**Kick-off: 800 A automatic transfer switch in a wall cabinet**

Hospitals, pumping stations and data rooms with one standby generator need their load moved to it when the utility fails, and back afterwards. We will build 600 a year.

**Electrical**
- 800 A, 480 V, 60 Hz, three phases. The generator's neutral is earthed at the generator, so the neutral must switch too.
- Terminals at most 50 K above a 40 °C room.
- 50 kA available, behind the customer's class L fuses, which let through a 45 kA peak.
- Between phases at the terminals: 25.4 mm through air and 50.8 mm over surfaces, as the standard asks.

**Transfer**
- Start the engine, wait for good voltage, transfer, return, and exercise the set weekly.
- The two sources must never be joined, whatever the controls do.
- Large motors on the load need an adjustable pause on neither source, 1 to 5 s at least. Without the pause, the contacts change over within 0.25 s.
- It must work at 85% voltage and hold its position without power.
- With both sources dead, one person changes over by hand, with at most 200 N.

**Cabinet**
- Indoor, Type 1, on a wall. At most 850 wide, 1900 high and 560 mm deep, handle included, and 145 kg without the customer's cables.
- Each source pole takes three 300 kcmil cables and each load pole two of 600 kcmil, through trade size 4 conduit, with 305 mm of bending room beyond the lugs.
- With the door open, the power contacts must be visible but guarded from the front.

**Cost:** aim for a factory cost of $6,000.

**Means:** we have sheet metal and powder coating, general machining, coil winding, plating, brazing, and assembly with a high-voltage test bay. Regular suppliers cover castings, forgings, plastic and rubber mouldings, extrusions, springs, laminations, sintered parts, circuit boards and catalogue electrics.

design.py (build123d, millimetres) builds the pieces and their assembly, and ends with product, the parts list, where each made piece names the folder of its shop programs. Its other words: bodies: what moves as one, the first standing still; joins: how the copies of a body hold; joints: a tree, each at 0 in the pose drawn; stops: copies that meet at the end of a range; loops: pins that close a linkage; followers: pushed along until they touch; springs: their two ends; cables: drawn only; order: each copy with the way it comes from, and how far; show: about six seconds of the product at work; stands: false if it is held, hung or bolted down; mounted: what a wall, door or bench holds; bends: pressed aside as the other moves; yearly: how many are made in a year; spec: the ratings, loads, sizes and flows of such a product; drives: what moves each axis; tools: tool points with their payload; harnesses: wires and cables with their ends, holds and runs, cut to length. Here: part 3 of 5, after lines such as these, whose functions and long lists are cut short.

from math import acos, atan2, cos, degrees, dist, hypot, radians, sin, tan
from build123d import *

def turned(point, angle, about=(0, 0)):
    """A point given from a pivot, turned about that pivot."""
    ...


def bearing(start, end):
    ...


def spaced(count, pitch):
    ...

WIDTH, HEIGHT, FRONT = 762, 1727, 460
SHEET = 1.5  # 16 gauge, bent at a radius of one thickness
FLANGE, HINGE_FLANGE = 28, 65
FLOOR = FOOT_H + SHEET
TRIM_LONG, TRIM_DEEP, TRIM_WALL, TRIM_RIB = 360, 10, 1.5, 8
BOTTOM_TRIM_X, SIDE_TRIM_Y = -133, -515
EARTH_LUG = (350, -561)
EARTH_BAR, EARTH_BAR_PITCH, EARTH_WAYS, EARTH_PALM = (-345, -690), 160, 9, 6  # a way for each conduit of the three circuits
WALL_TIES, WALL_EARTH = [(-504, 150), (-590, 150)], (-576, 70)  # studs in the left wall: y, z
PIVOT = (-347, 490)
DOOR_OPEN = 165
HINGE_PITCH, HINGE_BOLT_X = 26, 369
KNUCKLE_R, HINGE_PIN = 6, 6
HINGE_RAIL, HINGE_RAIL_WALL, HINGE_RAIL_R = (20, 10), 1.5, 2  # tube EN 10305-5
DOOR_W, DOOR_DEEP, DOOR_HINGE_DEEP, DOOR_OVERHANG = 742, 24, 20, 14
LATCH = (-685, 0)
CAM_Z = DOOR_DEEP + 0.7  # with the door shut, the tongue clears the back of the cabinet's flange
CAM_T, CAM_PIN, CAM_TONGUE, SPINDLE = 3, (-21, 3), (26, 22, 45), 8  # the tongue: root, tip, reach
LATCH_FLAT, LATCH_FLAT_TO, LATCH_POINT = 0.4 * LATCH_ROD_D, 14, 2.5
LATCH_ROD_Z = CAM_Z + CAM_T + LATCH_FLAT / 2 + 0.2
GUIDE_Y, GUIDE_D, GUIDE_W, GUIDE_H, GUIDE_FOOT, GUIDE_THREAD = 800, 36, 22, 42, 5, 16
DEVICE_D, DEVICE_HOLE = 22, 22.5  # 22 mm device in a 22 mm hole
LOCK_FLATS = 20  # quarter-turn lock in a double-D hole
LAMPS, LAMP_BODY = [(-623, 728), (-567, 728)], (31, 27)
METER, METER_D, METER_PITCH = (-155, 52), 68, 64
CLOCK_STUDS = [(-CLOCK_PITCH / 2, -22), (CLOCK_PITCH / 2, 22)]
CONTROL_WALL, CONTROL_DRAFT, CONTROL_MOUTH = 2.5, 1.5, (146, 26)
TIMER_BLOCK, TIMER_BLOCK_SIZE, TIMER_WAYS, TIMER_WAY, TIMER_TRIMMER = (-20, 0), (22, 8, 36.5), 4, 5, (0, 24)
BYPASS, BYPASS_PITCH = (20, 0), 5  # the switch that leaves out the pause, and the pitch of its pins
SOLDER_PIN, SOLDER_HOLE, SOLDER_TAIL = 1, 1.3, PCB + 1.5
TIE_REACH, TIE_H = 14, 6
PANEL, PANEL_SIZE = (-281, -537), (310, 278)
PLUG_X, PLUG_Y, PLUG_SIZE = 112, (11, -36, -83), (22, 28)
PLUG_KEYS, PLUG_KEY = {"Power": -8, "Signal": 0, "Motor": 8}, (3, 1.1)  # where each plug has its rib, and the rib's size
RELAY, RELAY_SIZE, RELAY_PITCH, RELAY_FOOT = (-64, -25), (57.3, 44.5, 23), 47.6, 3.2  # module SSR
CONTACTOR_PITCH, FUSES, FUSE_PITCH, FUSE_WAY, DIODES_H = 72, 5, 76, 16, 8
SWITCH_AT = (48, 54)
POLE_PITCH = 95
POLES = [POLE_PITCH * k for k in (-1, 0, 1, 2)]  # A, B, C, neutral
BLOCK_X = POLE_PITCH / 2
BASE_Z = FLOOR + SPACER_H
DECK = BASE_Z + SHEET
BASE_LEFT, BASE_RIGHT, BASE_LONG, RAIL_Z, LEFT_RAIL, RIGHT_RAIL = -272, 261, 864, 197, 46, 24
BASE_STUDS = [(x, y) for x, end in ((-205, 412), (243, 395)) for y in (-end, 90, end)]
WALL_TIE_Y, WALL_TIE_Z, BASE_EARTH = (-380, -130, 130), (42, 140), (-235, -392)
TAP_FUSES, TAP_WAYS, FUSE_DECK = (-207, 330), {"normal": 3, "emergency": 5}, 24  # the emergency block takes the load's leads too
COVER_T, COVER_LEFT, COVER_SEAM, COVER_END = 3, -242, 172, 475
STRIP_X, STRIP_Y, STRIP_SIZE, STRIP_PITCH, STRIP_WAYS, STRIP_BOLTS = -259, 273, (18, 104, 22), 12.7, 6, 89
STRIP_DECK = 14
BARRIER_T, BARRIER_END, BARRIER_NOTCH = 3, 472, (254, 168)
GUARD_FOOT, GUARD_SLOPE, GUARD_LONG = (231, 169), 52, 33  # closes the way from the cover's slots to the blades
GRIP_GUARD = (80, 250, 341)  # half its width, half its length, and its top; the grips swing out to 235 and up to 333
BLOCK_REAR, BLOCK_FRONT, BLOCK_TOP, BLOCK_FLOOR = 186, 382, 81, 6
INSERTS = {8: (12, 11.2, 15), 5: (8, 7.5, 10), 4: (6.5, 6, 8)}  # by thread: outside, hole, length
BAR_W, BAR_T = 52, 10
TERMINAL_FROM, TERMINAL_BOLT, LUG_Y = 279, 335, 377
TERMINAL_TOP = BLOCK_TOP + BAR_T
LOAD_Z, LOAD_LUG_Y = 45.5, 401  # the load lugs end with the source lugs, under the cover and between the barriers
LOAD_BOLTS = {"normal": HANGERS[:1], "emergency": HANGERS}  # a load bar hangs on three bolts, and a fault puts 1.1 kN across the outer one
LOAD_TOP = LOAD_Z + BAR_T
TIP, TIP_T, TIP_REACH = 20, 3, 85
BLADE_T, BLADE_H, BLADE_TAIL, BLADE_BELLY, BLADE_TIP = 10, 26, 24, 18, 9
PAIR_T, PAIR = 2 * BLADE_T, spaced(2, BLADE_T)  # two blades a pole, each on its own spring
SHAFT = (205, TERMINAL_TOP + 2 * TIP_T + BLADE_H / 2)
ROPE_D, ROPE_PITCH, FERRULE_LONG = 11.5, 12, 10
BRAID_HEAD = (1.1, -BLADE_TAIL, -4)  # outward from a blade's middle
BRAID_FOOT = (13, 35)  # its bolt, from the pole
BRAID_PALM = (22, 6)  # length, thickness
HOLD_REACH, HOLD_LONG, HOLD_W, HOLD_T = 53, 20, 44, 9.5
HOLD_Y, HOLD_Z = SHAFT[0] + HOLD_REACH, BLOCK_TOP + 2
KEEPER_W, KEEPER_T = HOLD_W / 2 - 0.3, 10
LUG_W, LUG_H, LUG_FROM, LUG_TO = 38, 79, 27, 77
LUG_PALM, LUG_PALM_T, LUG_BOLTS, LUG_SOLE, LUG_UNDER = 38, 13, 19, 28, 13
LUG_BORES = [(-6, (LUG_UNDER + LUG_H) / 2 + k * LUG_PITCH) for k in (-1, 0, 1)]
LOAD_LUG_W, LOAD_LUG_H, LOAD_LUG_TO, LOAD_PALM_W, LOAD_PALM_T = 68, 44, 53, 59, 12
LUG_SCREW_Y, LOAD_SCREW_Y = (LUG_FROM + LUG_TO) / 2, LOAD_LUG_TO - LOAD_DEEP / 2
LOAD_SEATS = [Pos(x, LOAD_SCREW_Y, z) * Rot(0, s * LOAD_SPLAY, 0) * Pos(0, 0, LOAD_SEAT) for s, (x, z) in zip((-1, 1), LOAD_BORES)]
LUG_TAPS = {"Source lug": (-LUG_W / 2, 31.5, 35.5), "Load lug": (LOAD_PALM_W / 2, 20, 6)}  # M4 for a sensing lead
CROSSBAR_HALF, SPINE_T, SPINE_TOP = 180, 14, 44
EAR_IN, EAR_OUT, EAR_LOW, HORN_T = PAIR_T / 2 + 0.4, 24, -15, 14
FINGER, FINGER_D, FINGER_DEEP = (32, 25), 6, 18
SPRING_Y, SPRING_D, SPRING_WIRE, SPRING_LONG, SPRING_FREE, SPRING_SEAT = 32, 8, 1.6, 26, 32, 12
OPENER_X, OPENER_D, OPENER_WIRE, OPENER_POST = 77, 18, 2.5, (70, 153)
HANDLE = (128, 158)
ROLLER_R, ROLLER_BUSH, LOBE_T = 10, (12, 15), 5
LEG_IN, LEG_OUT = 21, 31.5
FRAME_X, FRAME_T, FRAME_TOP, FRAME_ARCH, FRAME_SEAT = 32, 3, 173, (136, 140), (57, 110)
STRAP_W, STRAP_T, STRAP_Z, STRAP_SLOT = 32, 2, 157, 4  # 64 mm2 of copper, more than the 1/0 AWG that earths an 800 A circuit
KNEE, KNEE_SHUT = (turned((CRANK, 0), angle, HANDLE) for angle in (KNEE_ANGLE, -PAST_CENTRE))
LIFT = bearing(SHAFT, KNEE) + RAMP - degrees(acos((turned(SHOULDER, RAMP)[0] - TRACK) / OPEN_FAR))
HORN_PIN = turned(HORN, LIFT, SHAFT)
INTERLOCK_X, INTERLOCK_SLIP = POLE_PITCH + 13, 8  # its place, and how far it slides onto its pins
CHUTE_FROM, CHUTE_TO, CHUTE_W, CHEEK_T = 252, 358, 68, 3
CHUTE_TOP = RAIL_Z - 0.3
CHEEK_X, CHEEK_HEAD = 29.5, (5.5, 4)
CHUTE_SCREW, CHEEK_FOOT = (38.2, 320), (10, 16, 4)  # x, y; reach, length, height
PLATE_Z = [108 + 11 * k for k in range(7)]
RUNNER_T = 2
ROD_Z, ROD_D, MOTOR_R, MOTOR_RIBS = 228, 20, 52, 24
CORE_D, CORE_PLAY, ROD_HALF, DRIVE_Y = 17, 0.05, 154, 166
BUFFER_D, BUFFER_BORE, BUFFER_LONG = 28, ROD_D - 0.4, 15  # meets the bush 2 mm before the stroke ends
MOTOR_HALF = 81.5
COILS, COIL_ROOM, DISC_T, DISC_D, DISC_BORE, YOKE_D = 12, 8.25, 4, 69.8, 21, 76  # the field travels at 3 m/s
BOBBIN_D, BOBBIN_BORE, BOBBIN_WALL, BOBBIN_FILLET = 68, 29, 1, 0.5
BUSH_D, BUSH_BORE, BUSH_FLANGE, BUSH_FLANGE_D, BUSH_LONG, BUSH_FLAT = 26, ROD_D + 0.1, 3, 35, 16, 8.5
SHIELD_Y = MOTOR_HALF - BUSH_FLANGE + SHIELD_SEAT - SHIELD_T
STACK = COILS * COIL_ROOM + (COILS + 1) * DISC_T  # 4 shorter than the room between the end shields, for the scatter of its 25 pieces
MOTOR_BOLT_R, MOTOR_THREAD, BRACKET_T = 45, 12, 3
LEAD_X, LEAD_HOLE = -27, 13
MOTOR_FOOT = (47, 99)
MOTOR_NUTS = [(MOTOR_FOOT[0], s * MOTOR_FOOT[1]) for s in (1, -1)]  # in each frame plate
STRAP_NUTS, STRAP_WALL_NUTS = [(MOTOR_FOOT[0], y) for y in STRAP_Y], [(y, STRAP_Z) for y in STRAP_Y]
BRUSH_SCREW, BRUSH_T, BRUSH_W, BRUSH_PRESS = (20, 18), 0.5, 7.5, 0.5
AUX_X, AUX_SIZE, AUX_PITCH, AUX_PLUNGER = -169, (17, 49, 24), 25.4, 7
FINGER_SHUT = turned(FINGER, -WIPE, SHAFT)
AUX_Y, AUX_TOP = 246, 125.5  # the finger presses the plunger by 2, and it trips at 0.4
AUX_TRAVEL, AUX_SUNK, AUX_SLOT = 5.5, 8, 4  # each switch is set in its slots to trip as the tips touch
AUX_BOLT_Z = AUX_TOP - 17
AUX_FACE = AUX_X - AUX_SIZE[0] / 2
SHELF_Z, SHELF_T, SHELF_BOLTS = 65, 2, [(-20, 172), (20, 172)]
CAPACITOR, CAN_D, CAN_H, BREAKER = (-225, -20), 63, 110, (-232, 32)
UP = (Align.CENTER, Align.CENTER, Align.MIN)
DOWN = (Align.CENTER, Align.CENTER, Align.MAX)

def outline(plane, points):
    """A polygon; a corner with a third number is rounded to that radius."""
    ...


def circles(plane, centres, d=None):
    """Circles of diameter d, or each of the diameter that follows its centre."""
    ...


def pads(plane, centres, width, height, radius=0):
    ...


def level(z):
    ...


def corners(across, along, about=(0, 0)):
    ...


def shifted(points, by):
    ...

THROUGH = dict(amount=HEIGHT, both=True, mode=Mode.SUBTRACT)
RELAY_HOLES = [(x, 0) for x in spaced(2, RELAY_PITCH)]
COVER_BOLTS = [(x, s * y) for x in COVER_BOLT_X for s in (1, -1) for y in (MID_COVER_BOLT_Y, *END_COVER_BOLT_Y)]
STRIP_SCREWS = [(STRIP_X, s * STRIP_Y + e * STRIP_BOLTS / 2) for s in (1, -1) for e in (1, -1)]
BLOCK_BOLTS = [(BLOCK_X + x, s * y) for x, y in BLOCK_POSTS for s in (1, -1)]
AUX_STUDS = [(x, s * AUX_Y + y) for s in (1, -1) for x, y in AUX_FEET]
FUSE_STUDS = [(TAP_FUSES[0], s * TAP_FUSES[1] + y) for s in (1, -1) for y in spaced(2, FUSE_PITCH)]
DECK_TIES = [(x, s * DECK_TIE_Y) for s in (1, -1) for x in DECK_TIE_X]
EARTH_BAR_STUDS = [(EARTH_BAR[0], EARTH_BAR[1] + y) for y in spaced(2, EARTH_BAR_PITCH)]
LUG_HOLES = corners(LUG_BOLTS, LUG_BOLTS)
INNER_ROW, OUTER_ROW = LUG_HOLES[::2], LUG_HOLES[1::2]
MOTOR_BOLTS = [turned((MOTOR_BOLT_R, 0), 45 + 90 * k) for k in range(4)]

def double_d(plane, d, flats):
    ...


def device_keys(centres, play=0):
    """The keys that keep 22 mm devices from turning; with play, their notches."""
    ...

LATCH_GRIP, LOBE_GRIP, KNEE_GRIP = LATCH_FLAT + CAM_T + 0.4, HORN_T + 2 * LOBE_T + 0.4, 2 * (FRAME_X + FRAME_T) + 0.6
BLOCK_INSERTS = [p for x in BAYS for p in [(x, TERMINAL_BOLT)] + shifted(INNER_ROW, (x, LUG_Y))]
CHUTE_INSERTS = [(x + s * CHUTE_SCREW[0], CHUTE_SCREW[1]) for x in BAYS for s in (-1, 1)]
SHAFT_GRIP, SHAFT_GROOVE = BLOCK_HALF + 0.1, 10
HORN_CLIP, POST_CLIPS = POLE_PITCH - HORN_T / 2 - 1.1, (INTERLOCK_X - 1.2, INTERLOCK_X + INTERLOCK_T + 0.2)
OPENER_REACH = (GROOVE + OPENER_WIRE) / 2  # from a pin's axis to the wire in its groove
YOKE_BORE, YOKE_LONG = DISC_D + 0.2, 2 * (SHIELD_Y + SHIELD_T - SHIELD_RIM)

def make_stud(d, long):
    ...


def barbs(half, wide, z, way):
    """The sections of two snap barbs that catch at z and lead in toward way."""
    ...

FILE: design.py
def make_edge_trim():
    """A ribbed U profile that grips a sheet edge at x = 0."""
    half = SHEET / 2 + TRIM_WALL
    with BuildPart() as trim:
        extrude(outline(Plane.XZ, [(-TRIM_DEEP, -half), (TRIM_WALL, -half, 2), (TRIM_WALL, half, 2), (-TRIM_DEEP, half)]), TRIM_LONG / 2, both=True)
        extrude(pads(Plane.XZ, [(-TRIM_DEEP, 0)], 2 * TRIM_DEEP, SHEET - 0.2), **THROUGH)
        extrude(pads(Plane.YZ, [(y, s * half) for y in spaced(TRIM_LONG // TRIM_RIB - 1, TRIM_RIB) for s in (1, -1)], 2.5, 1.2), **THROUGH)
    return trim.part


def make_lock_housing():
    with BuildPart() as housing:
        extrude(circles(level(-SHEET), [(0, 0)], 40), -6)
        chamfer(housing.edges().sort_by(Axis.Z)[0], 2)
        extrude(double_d(level(-SHEET), DEVICE_D, LOCK_FLATS), CAM_Z + SHEET - 0.2)
        Hole(6.05)
    return housing.part


def make_door_handle():
    """A lever with the key cylinder in its hub."""
    top = -SHEET - 24
    with BuildPart() as handle:
        extrude(outline(level(top), [(-11, 0), (-8, -105, 7), (8, -105, 7), (11, 0)]), 8)
        extrude(circles(level(top), [(0, 0)], 30), 17.9)
        extrude(circles(level(top), [(0, 0)], 12), CAM_Z - top)
        extrude(pads(level(CAM_Z), [(0, 0)], SPINDLE, SPINDLE), CAM_T - 0.2)
        extrude(circles(level(CAM_Z + CAM_T), [(0, 0)], 6), -14, mode=Mode.SUBTRACT)
        extrude(pads(level(top), [(0, 0)], 2, 9), 10, mode=Mode.SUBTRACT)
    return handle.part


def make_lamp_block():
    with BuildPart() as lamp:
        extrude(pads(level(-SHEET), [(0, 0)], LAMP_BODY[0] + 5, LAMP_BODY[1] + 5, 2), -3)
        extrude(pads(level(-SHEET - 3), [(0, -7), (0, 7)], 26, 11, 1), -2)
        extrude(pads(level(-SHEET), [(0, 0)], *LAMP_BODY), 12 + SHEET)
        extrude(pads(level(12), [(0, -8), (0, 8)], 27, 8), 6)
        extrude(pads(level(12), [(s * (LAMP_BODY[0] / 2 - 0.5), 6) for s in (-1, 1)], 1, 14), 34)  # barriers beside the tabs
        extrude(barbs(LAMP_BODY[0] / 2, 10, 0, 1), 10)
    return lamp.part


def make_hole_plug():
    r = DEVICE_HOLE / 2 - 0.05
    with BuildPart() as plug:
        revolve(outline(Plane.XZ, [(0, 3), (13, 3), (14, 0), (r, 0), (r, -SHEET), (r + 0.5, -SHEET), (r - 1, -6), (r - 2, -6), (r - 2, 1), (0, 1)]), Axis.Z)
    return plug.part


def make_lead_grommet():
    """It snaps into the motor bracket, and its skirt lines the end shield's hole."""
    r, bore, long = LEAD_HOLE / 2 - 0.05, 5.25, MOTOR_HALF + BRACKET_T - SHIELD_Y + 0.5
    with BuildPart() as grommet:
        revolve(outline(Plane.XZ, [(bore, 1.2, 0.8), (r + 1, 1.2), (r + 1, 0), (r, 0), (r, -BRACKET_T), (r + 0.4, -BRACKET_T), (r - 0.4, -long), (bore, -long)]), Axis.Z)
    return grommet.part


def make_test_switch():
    with BuildPart() as switch:
        extrude(pads(Plane.XY, [(0, 0)], 25, 28, 2), 44)
        extrude(pads(level(44), [(0, 0)], 21, 26, 2), 11)
        Cylinder(DEVICE_D / 2, 8, align=DOWN)
        extrude(device_keys([(0, 0)]), 0.3 - SHEET)
        Cylinder(7.05, 8, align=DOWN, mode=Mode.SUBTRACT)
    return switch.part


def make_test_key():
    with BuildPart() as key:
        Cylinder(7, 9, align=DOWN)
        extrude(pads(Plane.YZ, [(0, -16)], 19, 17, 5), 1, both=True)
    return key.part


SELECTOR_DEEP, SHAFT_FLAT = 72, 1.5


def make_selector_switch():
    """A rotary cam switch of three decks, with terminal screws sunk round each."""
    with BuildPart() as switch:
        Cylinder(23, SELECTOR_DEEP, align=UP)
        for z in (20, 37, 54):
            extrude(circles(level(z), [(0, 0)], 70), 13)
            extrude(circles(level(z + 13), [turned((29, 0), angle) for angle in range(0, 360, 60)], 7), -4, mode=Mode.SUBTRACT)
        Cylinder(DEVICE_D / 2, 8, align=DOWN)
        extrude(device_keys([(0, 0)]), 0.3 - SHEET)
        Cylinder(3.05, 8, align=DOWN, mode=Mode.SUBTRACT)
    return switch.part


def make_selector_plate():
    """The switch's rear bearing plate, with the nuts of its four tie rods."""
    with BuildPart() as rear:
        Cylinder(25, 2, align=UP)
        Cylinder(5, 4, align=UP)
        Hole(3)
        with Locations(*corners(24, 24)):
            Cylinder(1.5, 14, align=UP)
        with BuildSketch():
            with Locations(*corners(24, 24)):
                RegularPolygon(3.5, 6)
        extrude(amount=5)
    return rear.part


def make_selector_shaft():
    with BuildPart() as shaft:
        add(make_stud(6, 20))
        extrude(pads(level(8.5), [(SHAFT_FLAT + 1, 0)], 2, 6), 12, mode=Mode.SUBTRACT)
    return shaft.part


def make_selector_knob():
    with BuildPart() as knob:
        Cylinder(19, 4, align=DOWN)
        extrude(outline(Plane.XY, [(-7, -24, 4), (7, -24, 4), (4, 24, 3), (-4, 24, 3)]), -16)
        Cylinder(3, 11, align=DOWN, mode=Mode.SUBTRACT)
        extrude(pads(Plane.XY, [(SHAFT_FLAT + 1, 0)], 2, 6), -11)
    return knob.part


METER_DEEP, METER_POST, METER_POSTS = 30, 12, [(-17, 0), (17, 0)]
METER_PIVOT, METER_SCALE, METER_TICKS = (0, -12), 40, 13  # 50 V a tick


def make_voltmeter():
    with BuildPart() as meter:
        extrude(pads(level(-SHEET), [(0, 0)], 82, 82, 4), -14)
        extrude(pads(level(-SHEET - 14), [(0, 10)], 72, 50, 3), 1.5, mode=Mode.SUBTRACT)
        with Locations((*METER_PIVOT, -SHEET - 12.5)):
            with PolarLocations(METER_SCALE, METER_TICKS, 45, 90, endpoint=True):
                Box(6, 0.8, 0.8, mode=Mode.SUBTRACT)
            with PolarLocations(METER_SCALE / 2 - 2, 1, 45):
                Box(METER_SCALE - 4, 1, 1.6)  # the pointer, at zero
        extrude(circles(level(-SHEET), [(0, 0)], METER_D), METER_DEEP + SHEET)
        extrude(circles(level(-SHEET), corners(METER_PITCH, METER_PITCH), 3), 7)
        extrude(circles(level(METER_DEEP), METER_POSTS, 4), METER_POST)
    return meter.part


def make_meter_cap():
    """Pushed onto both studs, over their nuts; the leads leave at its ends."""
    with BuildPart() as cap:
        extrude(pads(level(METER_DEEP), [(0, 0)], 52, 15, 2), METER_POST + 2)
        extrude(pads(level(METER_DEEP), [(0, 0)], 60, 11), 7, mode=Mode.SUBTRACT)
        extrude(circles(level(METER_DEEP), METER_POSTS, 4), METER_POST + 0.5, mode=Mode.SUBTRACT)
    return cap.part


CLOCK_SIZE, CLOCK_WAY, CLOCK_WAY_Z = (68, 78, 42), 9, 22
CLOCK_RECESS = (64, 6, 8)  # under its terminals


def make_exercise_clock():
    wide, long, high = CLOCK_SIZE
    with BuildPart() as clock:
        extrude(pads(Plane.XY, [(0, 0)], wide, long, 2), high)
        extrude(circles(Plane.XZ.offset(long / 2), [(x, CLOCK_WAY_Z) for x in spaced(7, CLOCK_WAY)], 4), -2, mode=Mode.SUBTRACT)
        extrude(pads(Plane.XY, [(0, -long / 2)], CLOCK_RECESS[0], 2 * CLOCK_RECESS[1]), CLOCK_RECESS[2], mode=Mode.SUBTRACT)
        extrude(pads(Plane.XY, [(x - 2 * x / abs(x), y) for x, y in CLOCK_STUDS], 16, 12), SHEET)
        extrude(circles(Plane.XY, CLOCK_STUDS, 4.5), **THROUGH)
    return clock.part


def make_clock_face():
    """The clock's smoked top, with its display and three keys."""
    with BuildPart() as face:
        extrude(pads(Plane.XY, [(0, 7)], CLOCK_SIZE[0], 64, 5), 16)
        fillet(face.edges().group_by(Axis.Z)[-1], 2)
        extrude(pads(level(16), [(0, 16)], 30, 22, 1), -1, mode=Mode.SUBTRACT)
        extrude(circles(level(16), [(x, -8) for x in spaced(3, 9)], 4), 1)
    return face.part


def make_barrier_strip(wide, long, high, deck, count, pitch, screw, bolts=0):
    """Screw terminals between ribs, along y; bolted down, or with pins for a board."""
    ways = [(0, y) for y in spaced(count, pitch)]
    with BuildPart() as strip:
        Box(wide, long, deck, align=UP)
        extrude(pads(Plane.XY, [(0, y) for y in spaced(count + 1, pitch)], wide, 1.2), high)
        extrude(circles(level(deck), ways, screw), -2 * screw, mode=Mode.SUBTRACT)
        if bolts:
            extrude(circles(Plane.XY, [(0, bolts / 2), (0, -bolts / 2)], 4.5), **THROUGH)
        else:
            extrude(circles(Plane.XY, ways, SOLDER_PIN), -SOLDER_TAIL)
    return strip.part


def make_tie_mount(wide, hole):
    with BuildPart() as mount:
        extrude(pads(Plane.XY, [(TIE_REACH / 2, 0)], TIE_REACH + wide, wide, 3), CONTROL_WALL)
        extrude(pads(Plane.XY, [(TIE_REACH, 0)], 7, wide), TIE_H)
        extrude(pads(level(CONTROL_WALL), [(TIE_REACH, 0)], 7, wide - 5), 2, mode=Mode.SUBTRACT)
        Hole(hole / 2)
    return mount.part


def make_push_in_mount():
    """A saddle for a cable tie, on an arrowhead whose wings spring out behind the sheet."""
    half = [(0.8, 0), (0.8, -7), (2.6, -SHEET), (3.5, -SHEET), (1, -9)]
    with BuildPart() as mount:
        Box(10, 14, TIE_H, align=UP)
        extrude(pads(level(CONTROL_WALL), [(0, 0)], 10, 8), 2, mode=Mode.SUBTRACT)
        extrude(outline(Plane.XZ, half + [(-x, z) for x, z in half[::-1]]), 1.5, both=True)
        Cylinder(2.95, 1, align=DOWN)
    return mount.part


def make_transformer(wide, stack, high, pitch):
    with BuildPart() as unit:
        extrude(pads(Plane.XY, [(0, 0)], pitch + 12, stack, 3), SHEET)
        Box(wide, stack, high, align=UP)
        extrude(pads(Plane.XZ, [(0, (high + 1) / 2)], 2 * wide / 3, 0.6 * high, 5), stack / 2 + wide / 6 + 3, both=True)
        extrude(circles(Plane.XY, [(x, 0) for x in spaced(2, pitch)], 4.5), **THROUGH)
    return unit.part


def make_diode_bridge():
    with BuildPart() as unit:
        extrude(pads(Plane.XY, [(0, 0)], 28.5, 28.5, 2), DIODES_H)
        Hole(2.7)
    return unit.part


def make_transition_relay():
    with BuildPart() as unit:
        extrude(pads(Plane.XY, [(0, 0)], *RELAY_SIZE[:2], 2), RELAY_SIZE[2])
        extrude(pads(level(RELAY_FOOT), RELAY_HOLES, 14, 13, 2), RELAY_SIZE[2], mode=Mode.SUBTRACT)
        extrude(circles(Plane.XY, RELAY_HOLES, 4.8), **THROUGH)
    return unit.part


def make_reversing_contactor():
    with BuildPart() as unit:
        extrude(pads(Plane.XY, [(0, 0)], 90, CONTACTOR_PITCH + 12, 3), SHEET)
        Box(90, 58, 42, align=UP)
        extrude(pads(level(42), [(-23, 0), (23, 0)], 43, 26, 2), 15)
        extrude(circles(Plane.XY, [(0, s * CONTACTOR_PITCH / 2) for s in (-1, 1)], 4.5), **THROUGH)
    return unit.part


def make_fuse_block(ways):
    with BuildPart() as unit:
        extrude(pads(Plane.XY, [(0, 0)], 20, FUSE_PITCH + 12, 3), SHEET)
        Box(ways * FUSE_WAY + 2, 64, FUSE_DECK, align=UP)
        extrude(circles(Plane.XZ, [(x, FUSE_DECK + 1) for x in spaced(ways, FUSE_WAY)], 10.3), 19, both=True)
        extrude(circles(Plane.XY, [(0, s * FUSE_PITCH / 2) for s in (-1, 1)], 4.5), **THROUGH)
    return unit.part


def make_tap_fuses(ways):
    """A fuse block with a finger-safe cover over each fuse."""
    with BuildPart() as unit:
        add(make_fuse_block(ways))
        extrude(pads(level(FUSE_DECK), [(x, 0) for x in spaced(ways, FUSE_WAY)], FUSE_WAY - 2, 42, 2), 9)
    return unit.part


def make_braid_head():
    """The pressed ferrule at the blade's end of a braid."""
    with BuildPart() as head:
        extrude(pads(Plane.XZ, [(0, 0)], ROPE_PITCH, 2 * ROPE_PITCH, 4), FERRULE_LONG)
    return head.part


def make_braid_foot():
    """The pressed lug at the load bar's end, from its bolt (lug M8)."""
    long, t = BRAID_PALM
    with BuildPart() as foot:
        Box(2 * ROPE_PITCH, long, t, align=UP)
        extrude(pads(Plane.XZ.offset(-long / 2), [(0, ROPE_PITCH / 2)], 2 * ROPE_PITCH, ROPE_PITCH, 4), -FERRULE_LONG)
        Hole(4.5)
    return foot.part


def make_timer_terminals():
    with BuildPart() as block:
        Box(*TIMER_BLOCK_SIZE, align=UP)  # a pluggable block on a raised pin header
        extrude(circles(Plane.XY, [(x, 0) for x in spaced(TIMER_WAYS, TIMER_WAY)], SOLDER_PIN), -SOLDER_TAIL)
    return block.part


def make_bypass_switch():
    """Set with a screwdriver through the timer plate."""
    with BuildPart() as switch:
        Box(10, 10, 6, align=UP)
        extrude(pads(level(6), [(0, 0)], 1.2, 5), -1, mode=Mode.SUBTRACT)
        extrude(circles(Plane.XY, corners(BYPASS_PITCH, BYPASS_PITCH), SOLDER_PIN), -SOLDER_TAIL)
    return switch.part


SOCKET_H, HOOD_H = 16, 40


def make_panel_socket(kind):
    """Its keyway takes the rib of its own plug only."""
    wide, long = PLUG_SIZE
    with BuildPart() as socket:
        Box(wide, long, 14, align=DOWN)
        Box(wide + 4, long + 4, SOCKET_H, align=UP)
        extrude(barbs(wide / 2, 10, -SHEET, -1), 10)
        extrude(pads(level(2), [(0, 0)], wide + 0.2, long + 0.2), SOCKET_H, mode=Mode.SUBTRACT)
        extrude(pads(level(2), [(PLUG_KEYS[kind], long / 2)], PLUG_KEY[0] + 0.4, 2 * PLUG_KEY[1] + 0.2), SOCKET_H, mode=Mode.SUBTRACT)
        extrude(pads(Plane.YZ, [(0, 7.5)], 11, 5), **THROUGH)
    return socket.part


def make_hooded_plug(kind):
    """The hood narrows toward its top, where a screw draws the strain relief shut."""
    wide, long = PLUG_SIZE
    top, half = SOCKET_H + HOOD_H, long / 2 + 2
    with BuildPart() as plug:
        extrude(outline(Plane.XZ, [(-13, SOCKET_H), (13, SOCKET_H), (13, top - 28), (22, top - 24), (22, top - 5), (5, top - 5), (5, top), (-11, top, 3)]), half, both=True)
        extrude(outline(Plane.YZ, [(-half, SOCKET_H), (half, SOCKET_H), (half - 6, top), (6 - half, top)]), 2 * wide, both=True, mode=Mode.INTERSECT)
        extrude(circles(level(top), [(-2, 0)], 7), -5, mode=Mode.SUBTRACT)
        extrude(pads(Plane.YZ.offset(-13), [(0, top - 16)], 8, 4), 3, mode=Mode.SUBTRACT)  # the window of the hood's catch
        extrude(pads(level(2), [(0, 0)], wide, long), SOCKET_H)
        extrude(pads(level(2), [(PLUG_KEYS[kind], long / 2)], PLUG_KEY[0], 2 * PLUG_KEY[1]), SOCKET_H - 2)
        extrude(barbs(wide / 2, 10, 10, -1), 10)
    return plug.part


def make_charger_plug():
    """From the face where its wires enter."""
    with BuildPart() as plug:
        extrude(pads(Plane.XZ, [(0, 0)], 25, 15, 1), 20)
        extrude(pads(Plane.XZ, [(0, 0)], 21, 13, 2), 32)
        extrude(pads(Plane.XZ.offset(7), [(0, 0)], 32, 6), 13)
    return plug.part


def make_disconnect_switch():
    with BuildPart() as switch:
        Box(20, 32, 26, align=DOWN)
        Cylinder(6, 11, align=UP)
        with Locations((0, 0, 10)):
            Sphere(4.05, mode=Mode.SUBTRACT)
    return switch.part


def make_disconnect_lever():
    with BuildPart() as lever:
        Sphere(4)
        Cone(1.5, 2.8, 19, align=UP)
        fillet(lever.edges().sort_by(Axis.Z)[-1], 2)
    return lever.part


def make_motor_capacitor():
    with BuildPart() as can:
        Cylinder(CAN_D / 2, CAN_H, align=UP)
        with Locations((0, 0, CAN_H - 1)):
            Cylinder(CAN_D / 2 + 1.5, 14)
        Cylinder(4, 12, align=DOWN)
    return can.part


def make_motor_breaker():
    with BuildPart() as breaker:
        Box(30, 16, 32, align=DOWN)
        Cylinder(6, 11, align=UP)
        Cylinder(3.5, 17, align=UP)
    return breaker.part


def make_auxiliary_switch():
    with BuildPart() as switch:
        Box(*AUX_SIZE, align=DOWN)
        extrude(circles(Plane.XY, [(0, round(FINGER_SHUT[0]) - AUX_Y)], AUX_PLUNGER + 0.1), -AUX_SUNK - AUX_TRAVEL, mode=Mode.SUBTRACT)
        extrude(circles(Plane.YZ, [(s * AUX_PITCH / 2, AUX_BOLT_Z - AUX_TOP) for s in (-1, 1)], 3.5), **THROUGH)
    return switch.part


def make_earth_lug():
    with BuildPart() as lug:
        extrude(outline(Plane.YZ, [(11, 0), (11, EARTH_PALM), (-11, EARTH_PALM), (-11, 22), (-28, 22), (-28, 0)]), 10, both=True)
        extrude(circles(Plane.XZ, [(0, 12)], 11), **THROUGH)
        extrude(circles(level(22), [(0, -19.5)], 11), 4)
        Hole(4.6)
    return lug.part


def make_earth_bar():
    ways = spaced(EARTH_WAYS, 15)
    with BuildPart() as rail:
        Box(18, EARTH_BAR_PITCH + 20, EARTH_PALM, align=UP)
        Box(18, EARTH_BAR_PITCH - 22, 22, align=UP)
        extrude(circles(Plane.YZ, [(y, 9) for y in ways], 11), **THROUGH)
        extrude(circles(level(22), [(0, y) for y in ways], 11), 4)
        extrude(pads(level(24), [(0, y) for y in ways], 12, 1.6), 2, mode=Mode.SUBTRACT)
        extrude(circles(Plane.XY, [(0, y) for y in spaced(2, EARTH_BAR_PITCH)], 10), **THROUGH)
    return rail.part


def make_insert(d):
    outside, _, long = INSERTS[d]
    with BuildPart() as bush:
        Cylinder(outside / 2, long, align=DOWN)
        Hole(d / 2)
    return bush.part


# ================================================================ Where each copy stands, in the order of assembly
PLACES, BODIES, JOINS, ORDER = {}, {"cabinet": []}, [], []
X, Y, Z = Vector(1, 0, 0), Vector(0, 1, 0), Vector(0, 0, 1)
OVER, ALONG_X, AGAINST_X, ALONG_Y = Rot(180, 0, 0), Rot(0, 90, 0), Rot(0, -90, 0), Rot(-90, 0, 0)
SOURCES = {"normal": 1, "emergency": -1}
SOCKETS, PLUGS = ([f"{kind} {half}-1" for kind in PLUG_KEYS] for half in ("socket", "plug"))
CLINCHED = "press"  # the sheet flows into the undercut of a self-clinching nut, stud or standoff
THREAD_LOCK = RETAINER = VARNISH = "glue"  # anaerobic thread lock and retaining compound, and the varnish that makes one block of the stator
RING_T, TOOTHED_T = 0.8, 0.5  # a ring terminal, and the washer that bites through to bare metal
SAFETY_T, PILLAR_STUD = 1, 12
PILLAR_H = RAIL_Z - FRAME_TOP - BRACKET_T - SAFETY_T

SWITCH = Pos(*SWITCH_AT)
HINGE = Pos(PIVOT[0], 0, PIVOT[1])
SWUNG = HINGE * Rot(0, -DOOR_OPEN, 0)
DOOR = SWUNG * Pos(-DOOR_OVERHANG, 0, -KNUCKLE_R - SHEET) * Rot(0, 180, 0)
ACCESSORY = DOOR * Pos(*PANEL)
MOTOR = SWITCH * Pos(0, 0, ROD_Z) * ALONG_Y


def point(place, *at):
    return (place * Pos(*at)).position


def way(place, *along):
    return point(place, *(along or (0, 0, 1))) - place.position


def source(s, x=0):
    """The frame of a source's pole at x: y runs outward."""
    return SWITCH * Pos(x, 0, 0) * Rot(0, 0, 90 - 90 * s)


def across(s, x, at):
    """A place on the switch, unturned, at x and a source's (y, z)."""
    return SWITCH * Pos(x, s * at[0], at[1])


def on(frame, points, z=0, turn=Pos()):
    return [frame * Pos(*p[:2], z) * turn for p in points]


def place(piece, places, body="cabinet"):
    names = []
    for at in places if isinstance(places, list) else [places]:
        PLACES.setdefault(piece, []).append(at)
        names.append(f"{piece}-{len(PLACES[piece])}")
    BODIES.setdefault(body, []).extend(names)
    return names


def join(these, those, how):
    """Joins the copies of the first list, in equal shares, to those of the second."""
    JOINS.extend([name, those[k * len(those) // len(these)], how] for k, name in enumerate(these))


def step(steps, names, *moves):
    """The moves lead from the copies' place outward."""
    if not steps or not moves:
        steps.append({"put": names})
    elif len(moves) == 1:
        steps.append({"put": names, "from": moves[0].normalized(), "travel": round(moves[0].length)})
    else:
        steps.append({"put": names, "path": list(moves)})
    return names


def fit(steps, piece, places, *moves, body="cabinet"):
    """Places copies and adds their step. A move that is a number runs along the copy's own z."""
    first = places[0] if isinstance(places, list) else places
    return step(steps, place(piece, places, body), *[m if isinstance(m, Vector) else way(first) * m for m in moves])


def fit_group(steps, name, group, *moves):
    first = not steps
    steps.append({"group": name, "steps": group})
    step(steps, ["@" + name], *(() if first else moves))


def fit_strips(steps, piece, places, screw, seats, move, body="cabinet"):
    """Each barrier strip comes with its terminal screws."""
    return [step(steps, place(piece, at, body) + place(screw, [at * seat for seat in seats], body), way(at) * move)[0] for at in places]


def build_cabinet():
    """Corner seams are stitch welded; the studs are shot on by capacitor discharge."""
    back = fit(ORDER, "Cabinet back", Pos())
    studs = fit(ORDER, "Weld stud", on(Pos(), shifted(BASE_STUDS, SWITCH_AT) + [EARTH_LUG] + EARTH_BAR_STUDS, FLOOR), 40)
    sides = fit(ORDER, "Left wall", Pos(), -X * 100)
    *ties, earth = [Pos(SHEET - WIDTH / 2, *at) * ALONG_X * Rot(0, 0, 90) for at in WALL_TIES + [WALL_EARTH]]
    join(fit(ORDER, "Weld stud M6", ties + [earth], 800), sides, "weld")
    sides = sides + fit(ORDER, "Right wall", Pos(), X * 100)
    rail = fit(ORDER, "Hinge rail", Pos(-HINGE_BOLT_X, 0, FRONT - SHEET - HINGE_RAIL[1] / 2), X * 80, Z * 40)
    ends = fit(ORDER, "Top wall", Pos(), Y * 100) + fit(ORDER, "Bottom wall", Pos(), -Y * 100)
    join(sides + ends + studs, back, "weld")
    join(ends + ends, sides, "weld")
    join(sides[:1] + ends, rail, "weld")
    edge = FRONT - SHEET / 2
    join(fit(ORDER, "Edge trim", Pos(BOTTOM_TRIM_X, FLANGE - HEIGHT / 2, edge) * Rot(0, 0, 90), Y * 20, Z * 40), ends[1:], "clamp")
    join(fit(ORDER, "Edge trim", Pos(HINGE_FLANGE - WIDTH / 2, SIDE_TRIM_Y, edge), X * 20, Z * 40), sides[:1], "clamp")
    for piece, z in (("Earth lug", 0), ("Washer nut M8", EARTH_PALM)):
        fit(ORDER, piece, Pos(*EARTH_LUG, FLOOR + z), Z * 40, -X * 40, Z * 450)
    for piece, points, z in (("Earth bar", [EARTH_BAR], 0), ("Washer nut M8", EARTH_BAR_STUDS, EARTH_PALM)):
        fit(ORDER, piece, on(Pos(), points, FLOOR + z), Z * 40, X * 50, Z * 450)
    for piece, studs, z in (("Wall tie mount", ties, 0), ("Nut M6", ties, CONTROL_WALL), ("Toothed washer M6", [earth], 1), ("Nut M6", [earth], 1 + TOOTHED_T + RING_T)):
        fit(ORDER, piece, [at * Pos(0, 0, z) for at in studs], 90, Z * 420)
    fit(ORDER, "Base spacer", on(SWITCH, BASE_STUDS, FLOOR), 500)


SENSED = {"na": "Source lug-1", "nb": "Source lug-2", "nc": "Source lug-3", "ea": "Source lug-5", "ec": "Source lug-7",
          "la": "Load lug-1", "lb": "Load lug-2", "lc": "Load lug-3"}
PINCH_SCREWS = {"Source lug": ("Lug screw", [Pos(LUG_W / 2, LUG_SCREW_Y, z) * ALONG_X for _, z in LUG_BORES]),
                "Load lug": ("Load lug screw", LOAD_SEATS)}


def tap_side(piece):
    return X if LUG_TAPS[piece][0] > 0 else -X


def fit_lugs(steps, piece, lugs, move, grip, *bolts):
    screw, seats = PINCH_SCREWS[piece]
    for lug in lugs:
        group = []
        name, = fit(group, piece, lug)
        for at in seats:
            fit(group, screw, lug * at, 40)
        if name in SENSED.values():
            fit(group, "Screw M4x6", lug * Plane(LUG_TAPS[piece], z_dir=tap_side(piece)).offset(RING_T).location, 20)
        fit_group(steps, name.lower(), group, move)
    for bolt, holes in bolts:
        fit(steps, bolt, [p for lug in lugs for p in on(lug, holes, grip)], 120)


def build_block(name, s):
    steps, frame, poles = [], source(s, BLOCK_X), [source(s, x) for x in POLES]
    fit(steps, "Contact block", frame)
    fit(steps, "Threaded insert", on(frame, BLOCK_INSERTS, BLOCK_TOP), 80)
    fit(steps, "Threaded insert", [p * Pos(0, y, LOAD_TOP) * OVER for p in poles for y in LOAD_BOLTS[name]], 80)
    fit(steps, "Chute insert", on(frame, CHUTE_INSERTS, BLOCK_TOP), 80)
    for piece, z in (("Yoke insert", HOLD_Z), ("Hold-on yoke", HOLD_Z), ("Countersunk screw M5x20", HOLD_Z + HOLD_T)):
        fit(steps, piece, [p * Pos(0, HOLD_Y, z) for p in poles], 80)
    if s < 0:
        for pole in poles:
            bolted = []
            bar = fit(bolted, "Load bar", pole * Pos(0, 0, LOAD_Z))
            fit_lugs(bolted, "Load lug", [pole * Pos(0, LOAD_LUG_Y, LOAD_Z - LOAD_PALM_T)], Z * -80, LOAD_PALM_T + BAR_T, ("Bolt M8x25", LUG_HOLES))
            fit_group(steps, bar[0].lower(), bolted, Z * -60)
        hang_load_bars(steps, name)
    for pole in poles:
        brazed = []
        terminal = fit(brazed, "Source terminal", pole * Pos(0, 0, BLOCK_TOP))
        join(fit(brazed, "Contact tip", pole * Pos(0, SHAFT[0] + TIP_REACH, TERMINAL_TOP), 20), terminal, "braze")
        fit_group(steps, terminal[0].lower(), brazed, Z * 80)
    fit(steps, "Arc runner", [p * Pos(0, TERMINAL_BOLT, TERMINAL_TOP) for p in poles], 80)
    fit(steps, "Bolt M8x25", [p * Pos(0, TERMINAL_BOLT, TERMINAL_TOP + RUNNER_T) for p in poles], 80)
    fit_lugs(steps, "Source lug", [p * Pos(0, LUG_Y, TERMINAL_TOP) for p in poles], Z * 120, LUG_PALM_T, ("Bolt M8x40", INNER_ROW), ("Bolt M8x25", OUTER_ROW))
    return steps


def hang_load_bars(steps, name):
    fit(steps, "Bolt M8x25", [across(SOURCES[name], x, (y, LOAD_Z)) * OVER for x in POLES for y in LOAD_BOLTS[name]], 80)


def build_blocks():
    steps, blocks = [], {name: build_block(name, s) for name, s in SOURCES.items()}
    for name in ("emergency", "normal"):
        fit_group(steps, f"{name} block", blocks[name], Z * 160)
    hang_load_bars(steps, "normal")
    return steps


BLADES = {f"blade {pole}{n}": (x, side) for pole, x in zip("ABCN", POLES) for n, side in ((1, -1), (2, 1))}


def build_crossbar(name, s):
    """A clamp presses each pair of blades onto its springs while the sleeve goes in."""
    steps, body, lifted = [], f"{name} crossbar", Pos(0, *SHAFT) * Rot(LIFT, 0, 0)
    crossbar = fit(steps, "Crossbar", source(s, BLOCK_X) * lifted, body=body)
    finger = across(s, BLOCK_X - CROSSBAR_HALF + FINGER_DEEP - 3, turned(FINGER, LIFT, SHAFT)) * AGAINST_X
    join(fit(steps, "Auxiliary finger", finger, 60, body=body), crossbar, "press")
    fit(steps, "Contact spring", [source(s, x) * lifted * Pos(dx, SPRING_Y, SPRING_SEAT) for x in POLES for dx in PAIR], -70, body=body)
    for label, (x, side) in BLADES.items():
        brazed, at, own = [], source(s, x) * lifted * Pos(side * BLADE_T / 2, 0, 0), f"{name} {label}"
        blade = fit(brazed, "Contact blade", at, body=own)
        tip = fit(brazed, "Blade tip", at * Pos(0, TIP_REACH, -BLADE_H / 2) * OVER, 20, body=own)
        keeper = fit(brazed, "Blade keeper", at * Pos(side * (HOLD_W - KEEPER_W - BLADE_T) / 2, HOLD_REACH, BLADE_H / 2), 20, body=own)
        head = place("Braid head", at * Pos(side * BRAID_HEAD[0], *BRAID_HEAD[1:]), own)
        step(brazed, head + place("Braid foot", source(s, x) * Pos(side * BRAID_FOOT[0], BRAID_FOOT[1], LOAD_TOP)), way(at, 0, -20, 0))
        join(tip + keeper + head, blade, "braze")
        fit_group(steps, own, brazed, way(at) * -60)
    for piece, k, move in (("Pivot sleeve", 1, -200), ("Pivot sleeve", 2, 200), ("Locating sleeve", 0, -100), ("Pivot sleeve", 3, 100)):
        join(fit(steps, piece, across(s, POLES[k], SHAFT) * ALONG_X, move, body=body), crossbar, "glue")
    fit(steps, "Toggle cam", [source(s, e * (HORN_T + LOBE_T) / 2) * lifted for e in (-1, 1)], 60, body=body)
    fit(steps, "Cam pin", across(s, -LOBE_GRIP / 2, HORN_PIN) * AGAINST_X, 180, body=body)
    fit(steps, "Clip 8", across(s, LOBE_GRIP / 2, HORN_PIN) * ALONG_X, Z * 60, body=body)
    fit(steps, "Interlock pin", across(s, 0, HORN_PIN) * ALONG_X, 200, body=body)
    fit(steps, "Clip 8", across(s, HORN_CLIP, HORN_PIN) * ALONG_X, Z * 60, body=body)
    return steps

def build_motor():
    steps, pitch = [], DISC_T + COIL_ROOM

    def close_end(s):
        end = source(s) * Pos(0, 0, ROD_Z)
        shield = fit(steps, "End shield", end * ALONG_Y * Pos(0, 0, SHIELD_Y), 30)
        join(shield, yoke, RETAINER)
        join(fit(steps, "Rod bush", end * ALONG_Y * Pos(0, 0, MOTOR_HALF - BUSH_FLANGE), 30), shield, RETAINER)
        fit(steps, "Motor bracket", end, Y * s * 40)
        join(fit(steps, "Screw M5x12", on(end * ALONG_Y, MOTOR_BOLTS, MOTOR_HALF + BRACKET_T), 50), housing, THREAD_LOCK)

    housing = fit(steps, "Motor housing", MOTOR)
    yoke = fit(steps, "Stator yoke", MOTOR * Pos(0, 0, -YOKE_LONG / 2), 180)
    join(yoke, housing, VARNISH)
    for k in range(COILS + 1):
        disc = fit(steps, "Pole disc", MOTOR * Pos(0, 0, k * pitch - STACK / 2), 180)
        join(disc, yoke, VARNISH)
        if k < COILS:
            wound, at = [], MOTOR * Pos(0, 0, k * pitch + DISC_T - STACK / 2)
            bobbin = fit(wound, "Coil bobbin", at)
            coil = place("Stator coil", at * Pos(0, 0, BOBBIN_WALL))
            wound.append({"put": coil, "in_place": "wound"})
            join(coil + disc, bobbin, VARNISH)
            fit_group(steps, f"coil {k + 1}", wound, Y * 180)
    close_end(1)
    join(fit(steps, "Lead grommet", MOTOR * Pos(LEAD_X, 0, MOTOR_HALF + BRACKET_T), 40), ["Motor bracket-1"], "snap")
    close_end(-1)
    rod = []
    core = fit(rod, "Rod core", MOTOR, body="rod")
    sleeve = fit(rod, "Rod sleeve", MOTOR * Pos(0, 0, -ROD_HALF), 2 * ROD_HALF + 10, body="rod")
    join(sleeve, core, RETAINER)  # it slides on; the shoulders of the rod ends take its thrust
    fit_group(steps, "rod", rod, Y * 300)
    for s in SOURCES.values():
        join(fit(steps, "Rod buffer", source(s) * Pos(0, ROD_HALF - BUFFER_LONG, ROD_Z) * ALONG_Y, 30, body="rod"), sleeve, "press")
    brush = source(-1) * Pos(0, MOTOR_HALF + BRACKET_T, ROD_Z)
    fit(steps, "Earth brush", brush, 60)
    for piece, y in (("Toothed washer M4", BRUSH_T), ("Screw M4x6", BRUSH_T + TOOTHED_T)):
        fit(steps, piece, brush * Pos(BRUSH_SCREW[0], y, BRUSH_SCREW[1]) * ALONG_Y, 120)
    return steps


def build_chute(pole):
    steps, x = [], CHEEK_X + CHEEK_T / 2
    cheeks = fit(steps, "Left chute cheek", pole * Pos(-x, 0, 0))
    plates = fit(steps, "Arc plate", [pole * Pos(0, 0, z) for z in PLATE_Z], way(pole, 20, 0, 0))
    cheeks = cheeks + fit(steps, "Right chute cheek", pole * Pos(x, 0, 0), way(pole, 20, 0, 0))
    join(plates + plates, cheeks, "stake")
    lid = []
    top = fit(lid, "Chute top", pole * Pos(0, 0, CHUTE_TOP - CHEEK_T))
    join(fit(lid, "Chute window", pole * Pos(0, 0, CHUTE_TOP - CHEEK_T - BARRIER_T), -20), top, "glue")
    fit_group(steps, top[0].lower(), lid, way(pole) * 20)
    join(cheeks, top, "glue")
    return steps


def fit_poles(steps):
    fit_group(steps, "blocks", build_blocks(), Z * 20, Y * -920)
    fit(steps, "Bolt M6x70", on(SWITCH, BLOCK_BOLTS, BLOCK_TOP), Z * 100, Y * 800)
    for s in (1, -1):
        group = []
        frame = fit(group, "Frame plate", source(s))
        nuts = MOTOR_NUTS + (STRAP_NUTS if s > 0 else [])
        join(fit(group, "Clinch nut M6", on(source(s), nuts, FRAME_TOP - FRAME_T, OVER), 100), frame, CLINCHED)
        fit_group(steps, frame[0].lower(), group, Z * 140)
    for name, s in SOURCES.items():
        fit_group(steps, f"{name} crossbar", build_crossbar(name, s), Vector(0, s * 23.5, 7), Z * 200)
        fit(steps, "Pivot shaft", across(s, BLOCK_X, SHAFT) * AGAINST_X, 540)
        fit(steps, "Clip 10", [across(s, BLOCK_X + e * (SHAFT_GRIP + 0.62) - 0.6, SHAFT) * ALONG_X for e in (-1, 1)], Z * 60, Y * 700)
    fit(steps, "Bolt M8x20", [foot * Pos(0, 0, BRAID_PALM[1]) for foot in PLACES["Braid foot"]], 160)


def fit_drive(steps):
    posts = [across(s, FRAME_X + FRAME_T, OPENER_POST) * ALONG_X for s in SOURCES.values()]
    fit(steps, "Spring post", posts, 45, Z * 200)
    fit(steps, "Lock nut M8", [post * Pos(0, 0, -FRAME_T) * OVER for post in posts], 16, Z * 200)
    fit(steps, "Interlock bar", SWITCH * Pos(INTERLOCK_X, 0, HORN_PIN[1]), X * INTERLOCK_SLIP, Z * 200, body="interlock bar")
    fit(steps, "Clip 8", [across(s, x, OPENER_POST) * ALONG_X for s in SOURCES.values() for x in POST_CLIPS], Z * 200)
    fit(steps, "Earth strap", SWITCH, Z * 5, -X * 30, Z * 100)
    fit(steps, "Bolt M6x12", [across(1, BASE_RIGHT - SHEET - STRAP_T, p) * AGAINST_X for p in STRAP_WALL_NUTS], 40, Y * 40, Z * 100)
    fit(steps, "Bolt M6x12", on(SWITCH, STRAP_NUTS, FRAME_TOP + STRAP_T), 100)
    fit_group(steps, "motor", build_motor(), Z * 80)
    for piece, z in (("Safety washer M6", FRAME_TOP + BRACKET_T), ("Motor pillar", RAIL_Z - PILLAR_H)):
        fit(steps, piece, on(SWITCH, corners(2 * MOTOR_FOOT[0], 2 * MOTOR_FOOT[1]), z), 130)
    for name, s in SOURCES.items():
        body = f"{name} handle"
        fit(steps, "Handle", source(s) * Pos(0, *HANDLE), 160, body=body)
        bushed, axle = [], across(s, 0, KNEE)
        roller = fit(bushed, "Toggle roller", axle * ALONG_X, body=body)
        for turn in (ALONG_X, AGAINST_X):
            join(fit(bushed, "Roller bush", axle * turn * Pos(0, 0, LEG_IN - ROLLER_BUSH[1]), 20, body=body), roller, "press")
        fit_group(steps, f"{name} roller", bushed, Vector(0, s * 17, 25), Y * s * 30, Z * 200)
        for at in (HANDLE, KNEE):
            fit(steps, "Knee pin", across(s, -KNEE_GRIP / 2, at) * AGAINST_X, 85, Z * 180, body=body)
            fit(steps, "Clip 8", across(s, KNEE_GRIP / 2, at) * ALONG_X, Z * 180, body=body)
        eye = fit(steps, "Rod end", source(s) * Pos(0, ROD_HALF, ROD_Z) * ALONG_Y, 60, Z * 150, body="rod")
        join(eye, ["Rod core-1"], THREAD_LOCK)  # with its hole in line with the handle's slots
        join(fit(steps, "Drive pin", across(s, -30, (DRIVE_Y, ROD_Z)) * ALONG_X, 320, body="rod"), eye, "press")
        slope = bearing(OPENER_POST, HORN_PIN)
        fit(steps, "Opening spring", source(s, OPENER_X) * Pos(0, *OPENER_POST) * Rot(slope - 90, 0, 90) * Pos(0, 0, -OPENER_REACH), Z * 200)


def fit_auxiliaries(steps):
    for name, s in SOURCES.items():
        group, frame = [], SWITCH * Pos(0, s * AUX_Y, 0)
        fit(group, "Auxiliary bracket", frame)
        case = place("Auxiliary switch", source(s, AUX_X) * Pos(0, AUX_Y, AUX_TOP))
        step(group, case + place("Auxiliary plunger", across(s, AUX_X, (round(FINGER_SHUT[0]), AUX_TOP - AUX_SUNK)), f"{name} plunger"), X * 30)
        holes = [frame * Pos(AUX_FACE, e * AUX_PITCH / 2, AUX_BOLT_Z) for e in (-1, 1)]
        fit(group, "Screw M3x25", [p * ALONG_X * Pos(0, 0, AUX_SIZE[0]) for p in holes], 40)
        for piece, z in (("Toothed washer M3", 0), ("Nut M3", TOOTHED_T)):
            fit(group, piece, [p * AGAINST_X * Pos(0, 0, SHELF_T + z) for p in holes], 40)
        fit_group(steps, f"{name} auxiliary", group, Z * 7.5, -X * 18.5, Z * 330)
    fit(steps, "Nut M5", on(SWITCH, AUX_STUDS, DECK + SHELF_T), 330)
    for name, s in SOURCES.items():
        fit(steps, f"{name.title()} tap fuses", across(s, TAP_FUSES[0], (TAP_FUSES[1], DECK)), Z * 30, Y * s * 200)
    fit(steps, "Nut M4", on(SWITCH, FUSE_STUDS, DECK + SHEET), 330)
    group, wall = [], [across(1, BASE_LEFT, p) for p in SHELF_BOLTS]
    bracket = fit(group, "Capacitor bracket", SWITCH)
    join(fit(group, "Clinch nut M6", [p * ALONG_X * Pos(0, 0, SHEET + SHELF_T) for p in wall], 80), bracket, CLINCHED)
    fit(group, "Motor capacitor", SWITCH * Pos(*CAPACITOR, SHELF_Z + SHELF_T), 140)
    fit(group, "Nut M8", SWITCH * Pos(*CAPACITOR, SHELF_Z) * OVER, 20)
    fit(group, "Motor breaker", SWITCH * Pos(*BREAKER, SHELF_Z), -40)
    fit(group, "Bush nut M12", SWITCH * Pos(*BREAKER, SHELF_Z + SHELF_T), 140)
    fit_group(steps, "capacitor", group, X * 50, Z * 320)
    fit(steps, "Bolt M6x12", [p * AGAINST_X for p in wall], 30)


def build_switch():
    steps = []
    base = fit(steps, "Switch base", SWITCH)
    nuts = fit(steps, "Clinch nut M6", on(SWITCH, BLOCK_BOLTS, BASE_Z, OVER), 20)
    nuts = nuts + fit(steps, "Clinch nut M6", [across(1, BASE_RIGHT, p) * ALONG_X for p in STRAP_WALL_NUTS], 20)
    nuts = nuts + fit(steps, "Clinch nut M5", on(SWITCH, COVER_BOLTS, RAIL_Z - SHEET, OVER), 20, Y * 900)
    nuts = nuts + fit(steps, "Clinch nut M4", on(SWITCH, STRIP_SCREWS, RAIL_Z - SHEET, OVER), 20, Y * 900)
    join(nuts + fit(steps, "Stud M5x8", on(SWITCH, AUX_STUDS, BASE_Z), -30), base, CLINCHED)
    join(fit(steps, "Stud M4x10", on(SWITCH, FUSE_STUDS, BASE_Z), -30), base, CLINCHED)
    join(fit(steps, "Stud M5x18", SWITCH * Pos(*BASE_EARTH, BASE_Z), -30), base, CLINCHED)
    for piece, z in (("Toothed washer M5", 0), ("Nut M5", TOOTHED_T + RING_T)):
        fit(steps, piece, SWITCH * Pos(*BASE_EARTH, DECK + z), 20, X * 40, Z * 200)
    mounts = [SWITCH * Pos(BASE_LEFT + SHEET, y, WALL_TIE_Z[0]) * ALONG_X for y in WALL_TIE_Y]
    join(fit(steps, "Push-in tie mount", mounts, 60, Z * 170), base, "snap")
    join(fit(steps, "Push-in tie mount", on(SWITCH, DECK_TIES, DECK, Rot(0, 0, -90)), 200), base, "snap")
    join(fit(steps, "Deck insulator", SWITCH * Pos(0, 0, DECK), Z * 20, Y * 650), base, "glue")
    fit_poles(steps)
    fit_drive(steps)
    fit_auxiliaries(steps)
    seats = [Pos(0, y, STRIP_DECK + RING_T * (k < 2)) for k, y in enumerate(spaced(STRIP_WAYS, STRIP_PITCH))]  # the first two are wired
    fit_strips(steps, "Terminal strip", on(SWITCH, [(STRIP_X, s * STRIP_Y) for s in (1, -1)], RAIL_Z), "Terminal screw", seats, 150)
    fit(steps, "Screw M4x20", on(SWITCH, STRIP_SCREWS, RAIL_Z + STRIP_DECK), 150)
    for name, s in SOURCES.items():
        for pole, x in zip("ABCN", POLES):
            fit_group(steps, f"{name} chute {pole}", build_chute(source(s, x)), Z * 270)
        fit(steps, "Screw M4x12", on(source(s, BLOCK_X), CHUTE_INSERTS, BLOCK_TOP + CHEEK_FOOT[2]), 270)
    return steps


def mount_switch():
    fit_group(ORDER, "switch", build_switch(), Z * 470)
    fit(ORDER, "Washer nut M8", on(SWITCH, BASE_STUDS[:3], DECK), Z * 460)
    fit(ORDER, "Washer nut M8", on(SWITCH, BASE_STUDS[3:], DECK), Z * 140, -X * 16, Z * 320)
    fit(ORDER, "Left cover", SWITCH * Pos(0, 0, RAIL_Z), 280)
    fit(ORDER, "Right cover", SWITCH * Pos(0, 0, RAIL_Z), 280)
    for (name, s), turn in zip(SOURCES.items(), (Pos(), OVER)):
        group = []
        cover = fit(group, "End cover", SWITCH * Pos(0, 0, RAIL_Z + COVER_T / 2) * turn)
        barriers = fit(group, "Phase barrier", [source(s, x - POLE_PITCH / 2) for x in POLES], -30)
        guard = fit(group, "Slot guard", source(s) * Pos(0, *GUARD_FOOT) * Rot(GUARD_SLOPE, 0, 0), Z * -180)
        join(barriers, cover, "glue")
        join(barriers[1:3], guard, "glue")
        shield = fit(group, f"{name.title()} cable shield", source(s, BLOCK_X), Vector(0, s * 20, -20))
        join(shield, cover, "glue")
        join(barriers, shield, "glue")
        fit_group(ORDER, f"{name} cover", group, Z * 450)
    fit(ORDER, "Screw M5x12", on(SWITCH, COVER_BOLTS + [(-x, y) for x, y in MOTOR_NUTS], RAIL_Z + COVER_T), 290)
    fit(ORDER, "Guard post", on(SWITCH, MOTOR_NUTS, RAIL_Z + COVER_T), 290)
    group = []
    hood = fit(group, "Grip guard", SWITCH)
    for s in SOURCES.values():
        join(fit(group, "Guard end", source(s) * Pos(0, GRIP_GUARD[1] + BARRIER_T, 0), Y * s * 20), hood, "glue")
    fit_group(ORDER, "grip guard", group, Z * 300)
    fit(ORDER, "Guard nut", on(SWITCH, MOTOR_NUTS, GRIP_GUARD[2]), 150)  # a padlock above each keeps it on


def fit_door(steps, piece, places, *moves):
    return fit(steps, piece, places, *moves, body="door")


LATCH_LEAN, GUIDE_REACH = bearing(CAM_PIN, (0, GUIDE_Y)) - 90, dist(CAM_PIN, (0, GUIDE_Y))
LATCH_RODS = {name: DOOR * Pos(*LATCH) * Rot(0, 0, angle) * Pos(*CAM_PIN, LATCH_ROD_Z) * Rot(0, 0, LATCH_LEAN)
              for name, angle in (("upper latch rod", 0), ("lower latch rod", 180))}


def fit_latch(steps):
    at = DOOR * Pos(*LATCH)
    step(steps, place("Lock housing", at, "door") + place("Door handle", at, "latch"), way(at) * -60)
    fit_door(steps, "Panel nut M22", at, 60)
    fit_door(steps, "Rod guide", on(at, [(0, GUIDE_Y), (0, -GUIDE_Y)]), 60)
    fit(steps, "Latch cam", at * Pos(0, 0, CAM_Z), 40, body="latch")
    fit(steps, "Bolt M6x12", at * Pos(0, 0, CAM_Z + CAM_T), 40, body="latch")
    for name, rod in LATCH_RODS.items():
        fit(steps, "Latch rod", rod, way(rod, 0, -50, 0.4), way(rod) * 40, body=name)
        steps[-1]["turn"] = {"at": point(rod, 0, GUIDE_REACH, 0), "axis": way(rod, -1, 0, 0), "angle": 0.45}  # tipped in its guide to clear the cam
        head = rod * Pos(0, 0, LATCH_FLAT / 2 + 0.1)
        fit(steps, "Latch pin", head, 40, body="latch")
        fit(steps, "Clip 4", head * Pos(0, 0, -LATCH_GRIP - 0.72), way(rod, -16, 0, 0), way(rod) * 40, body="latch")
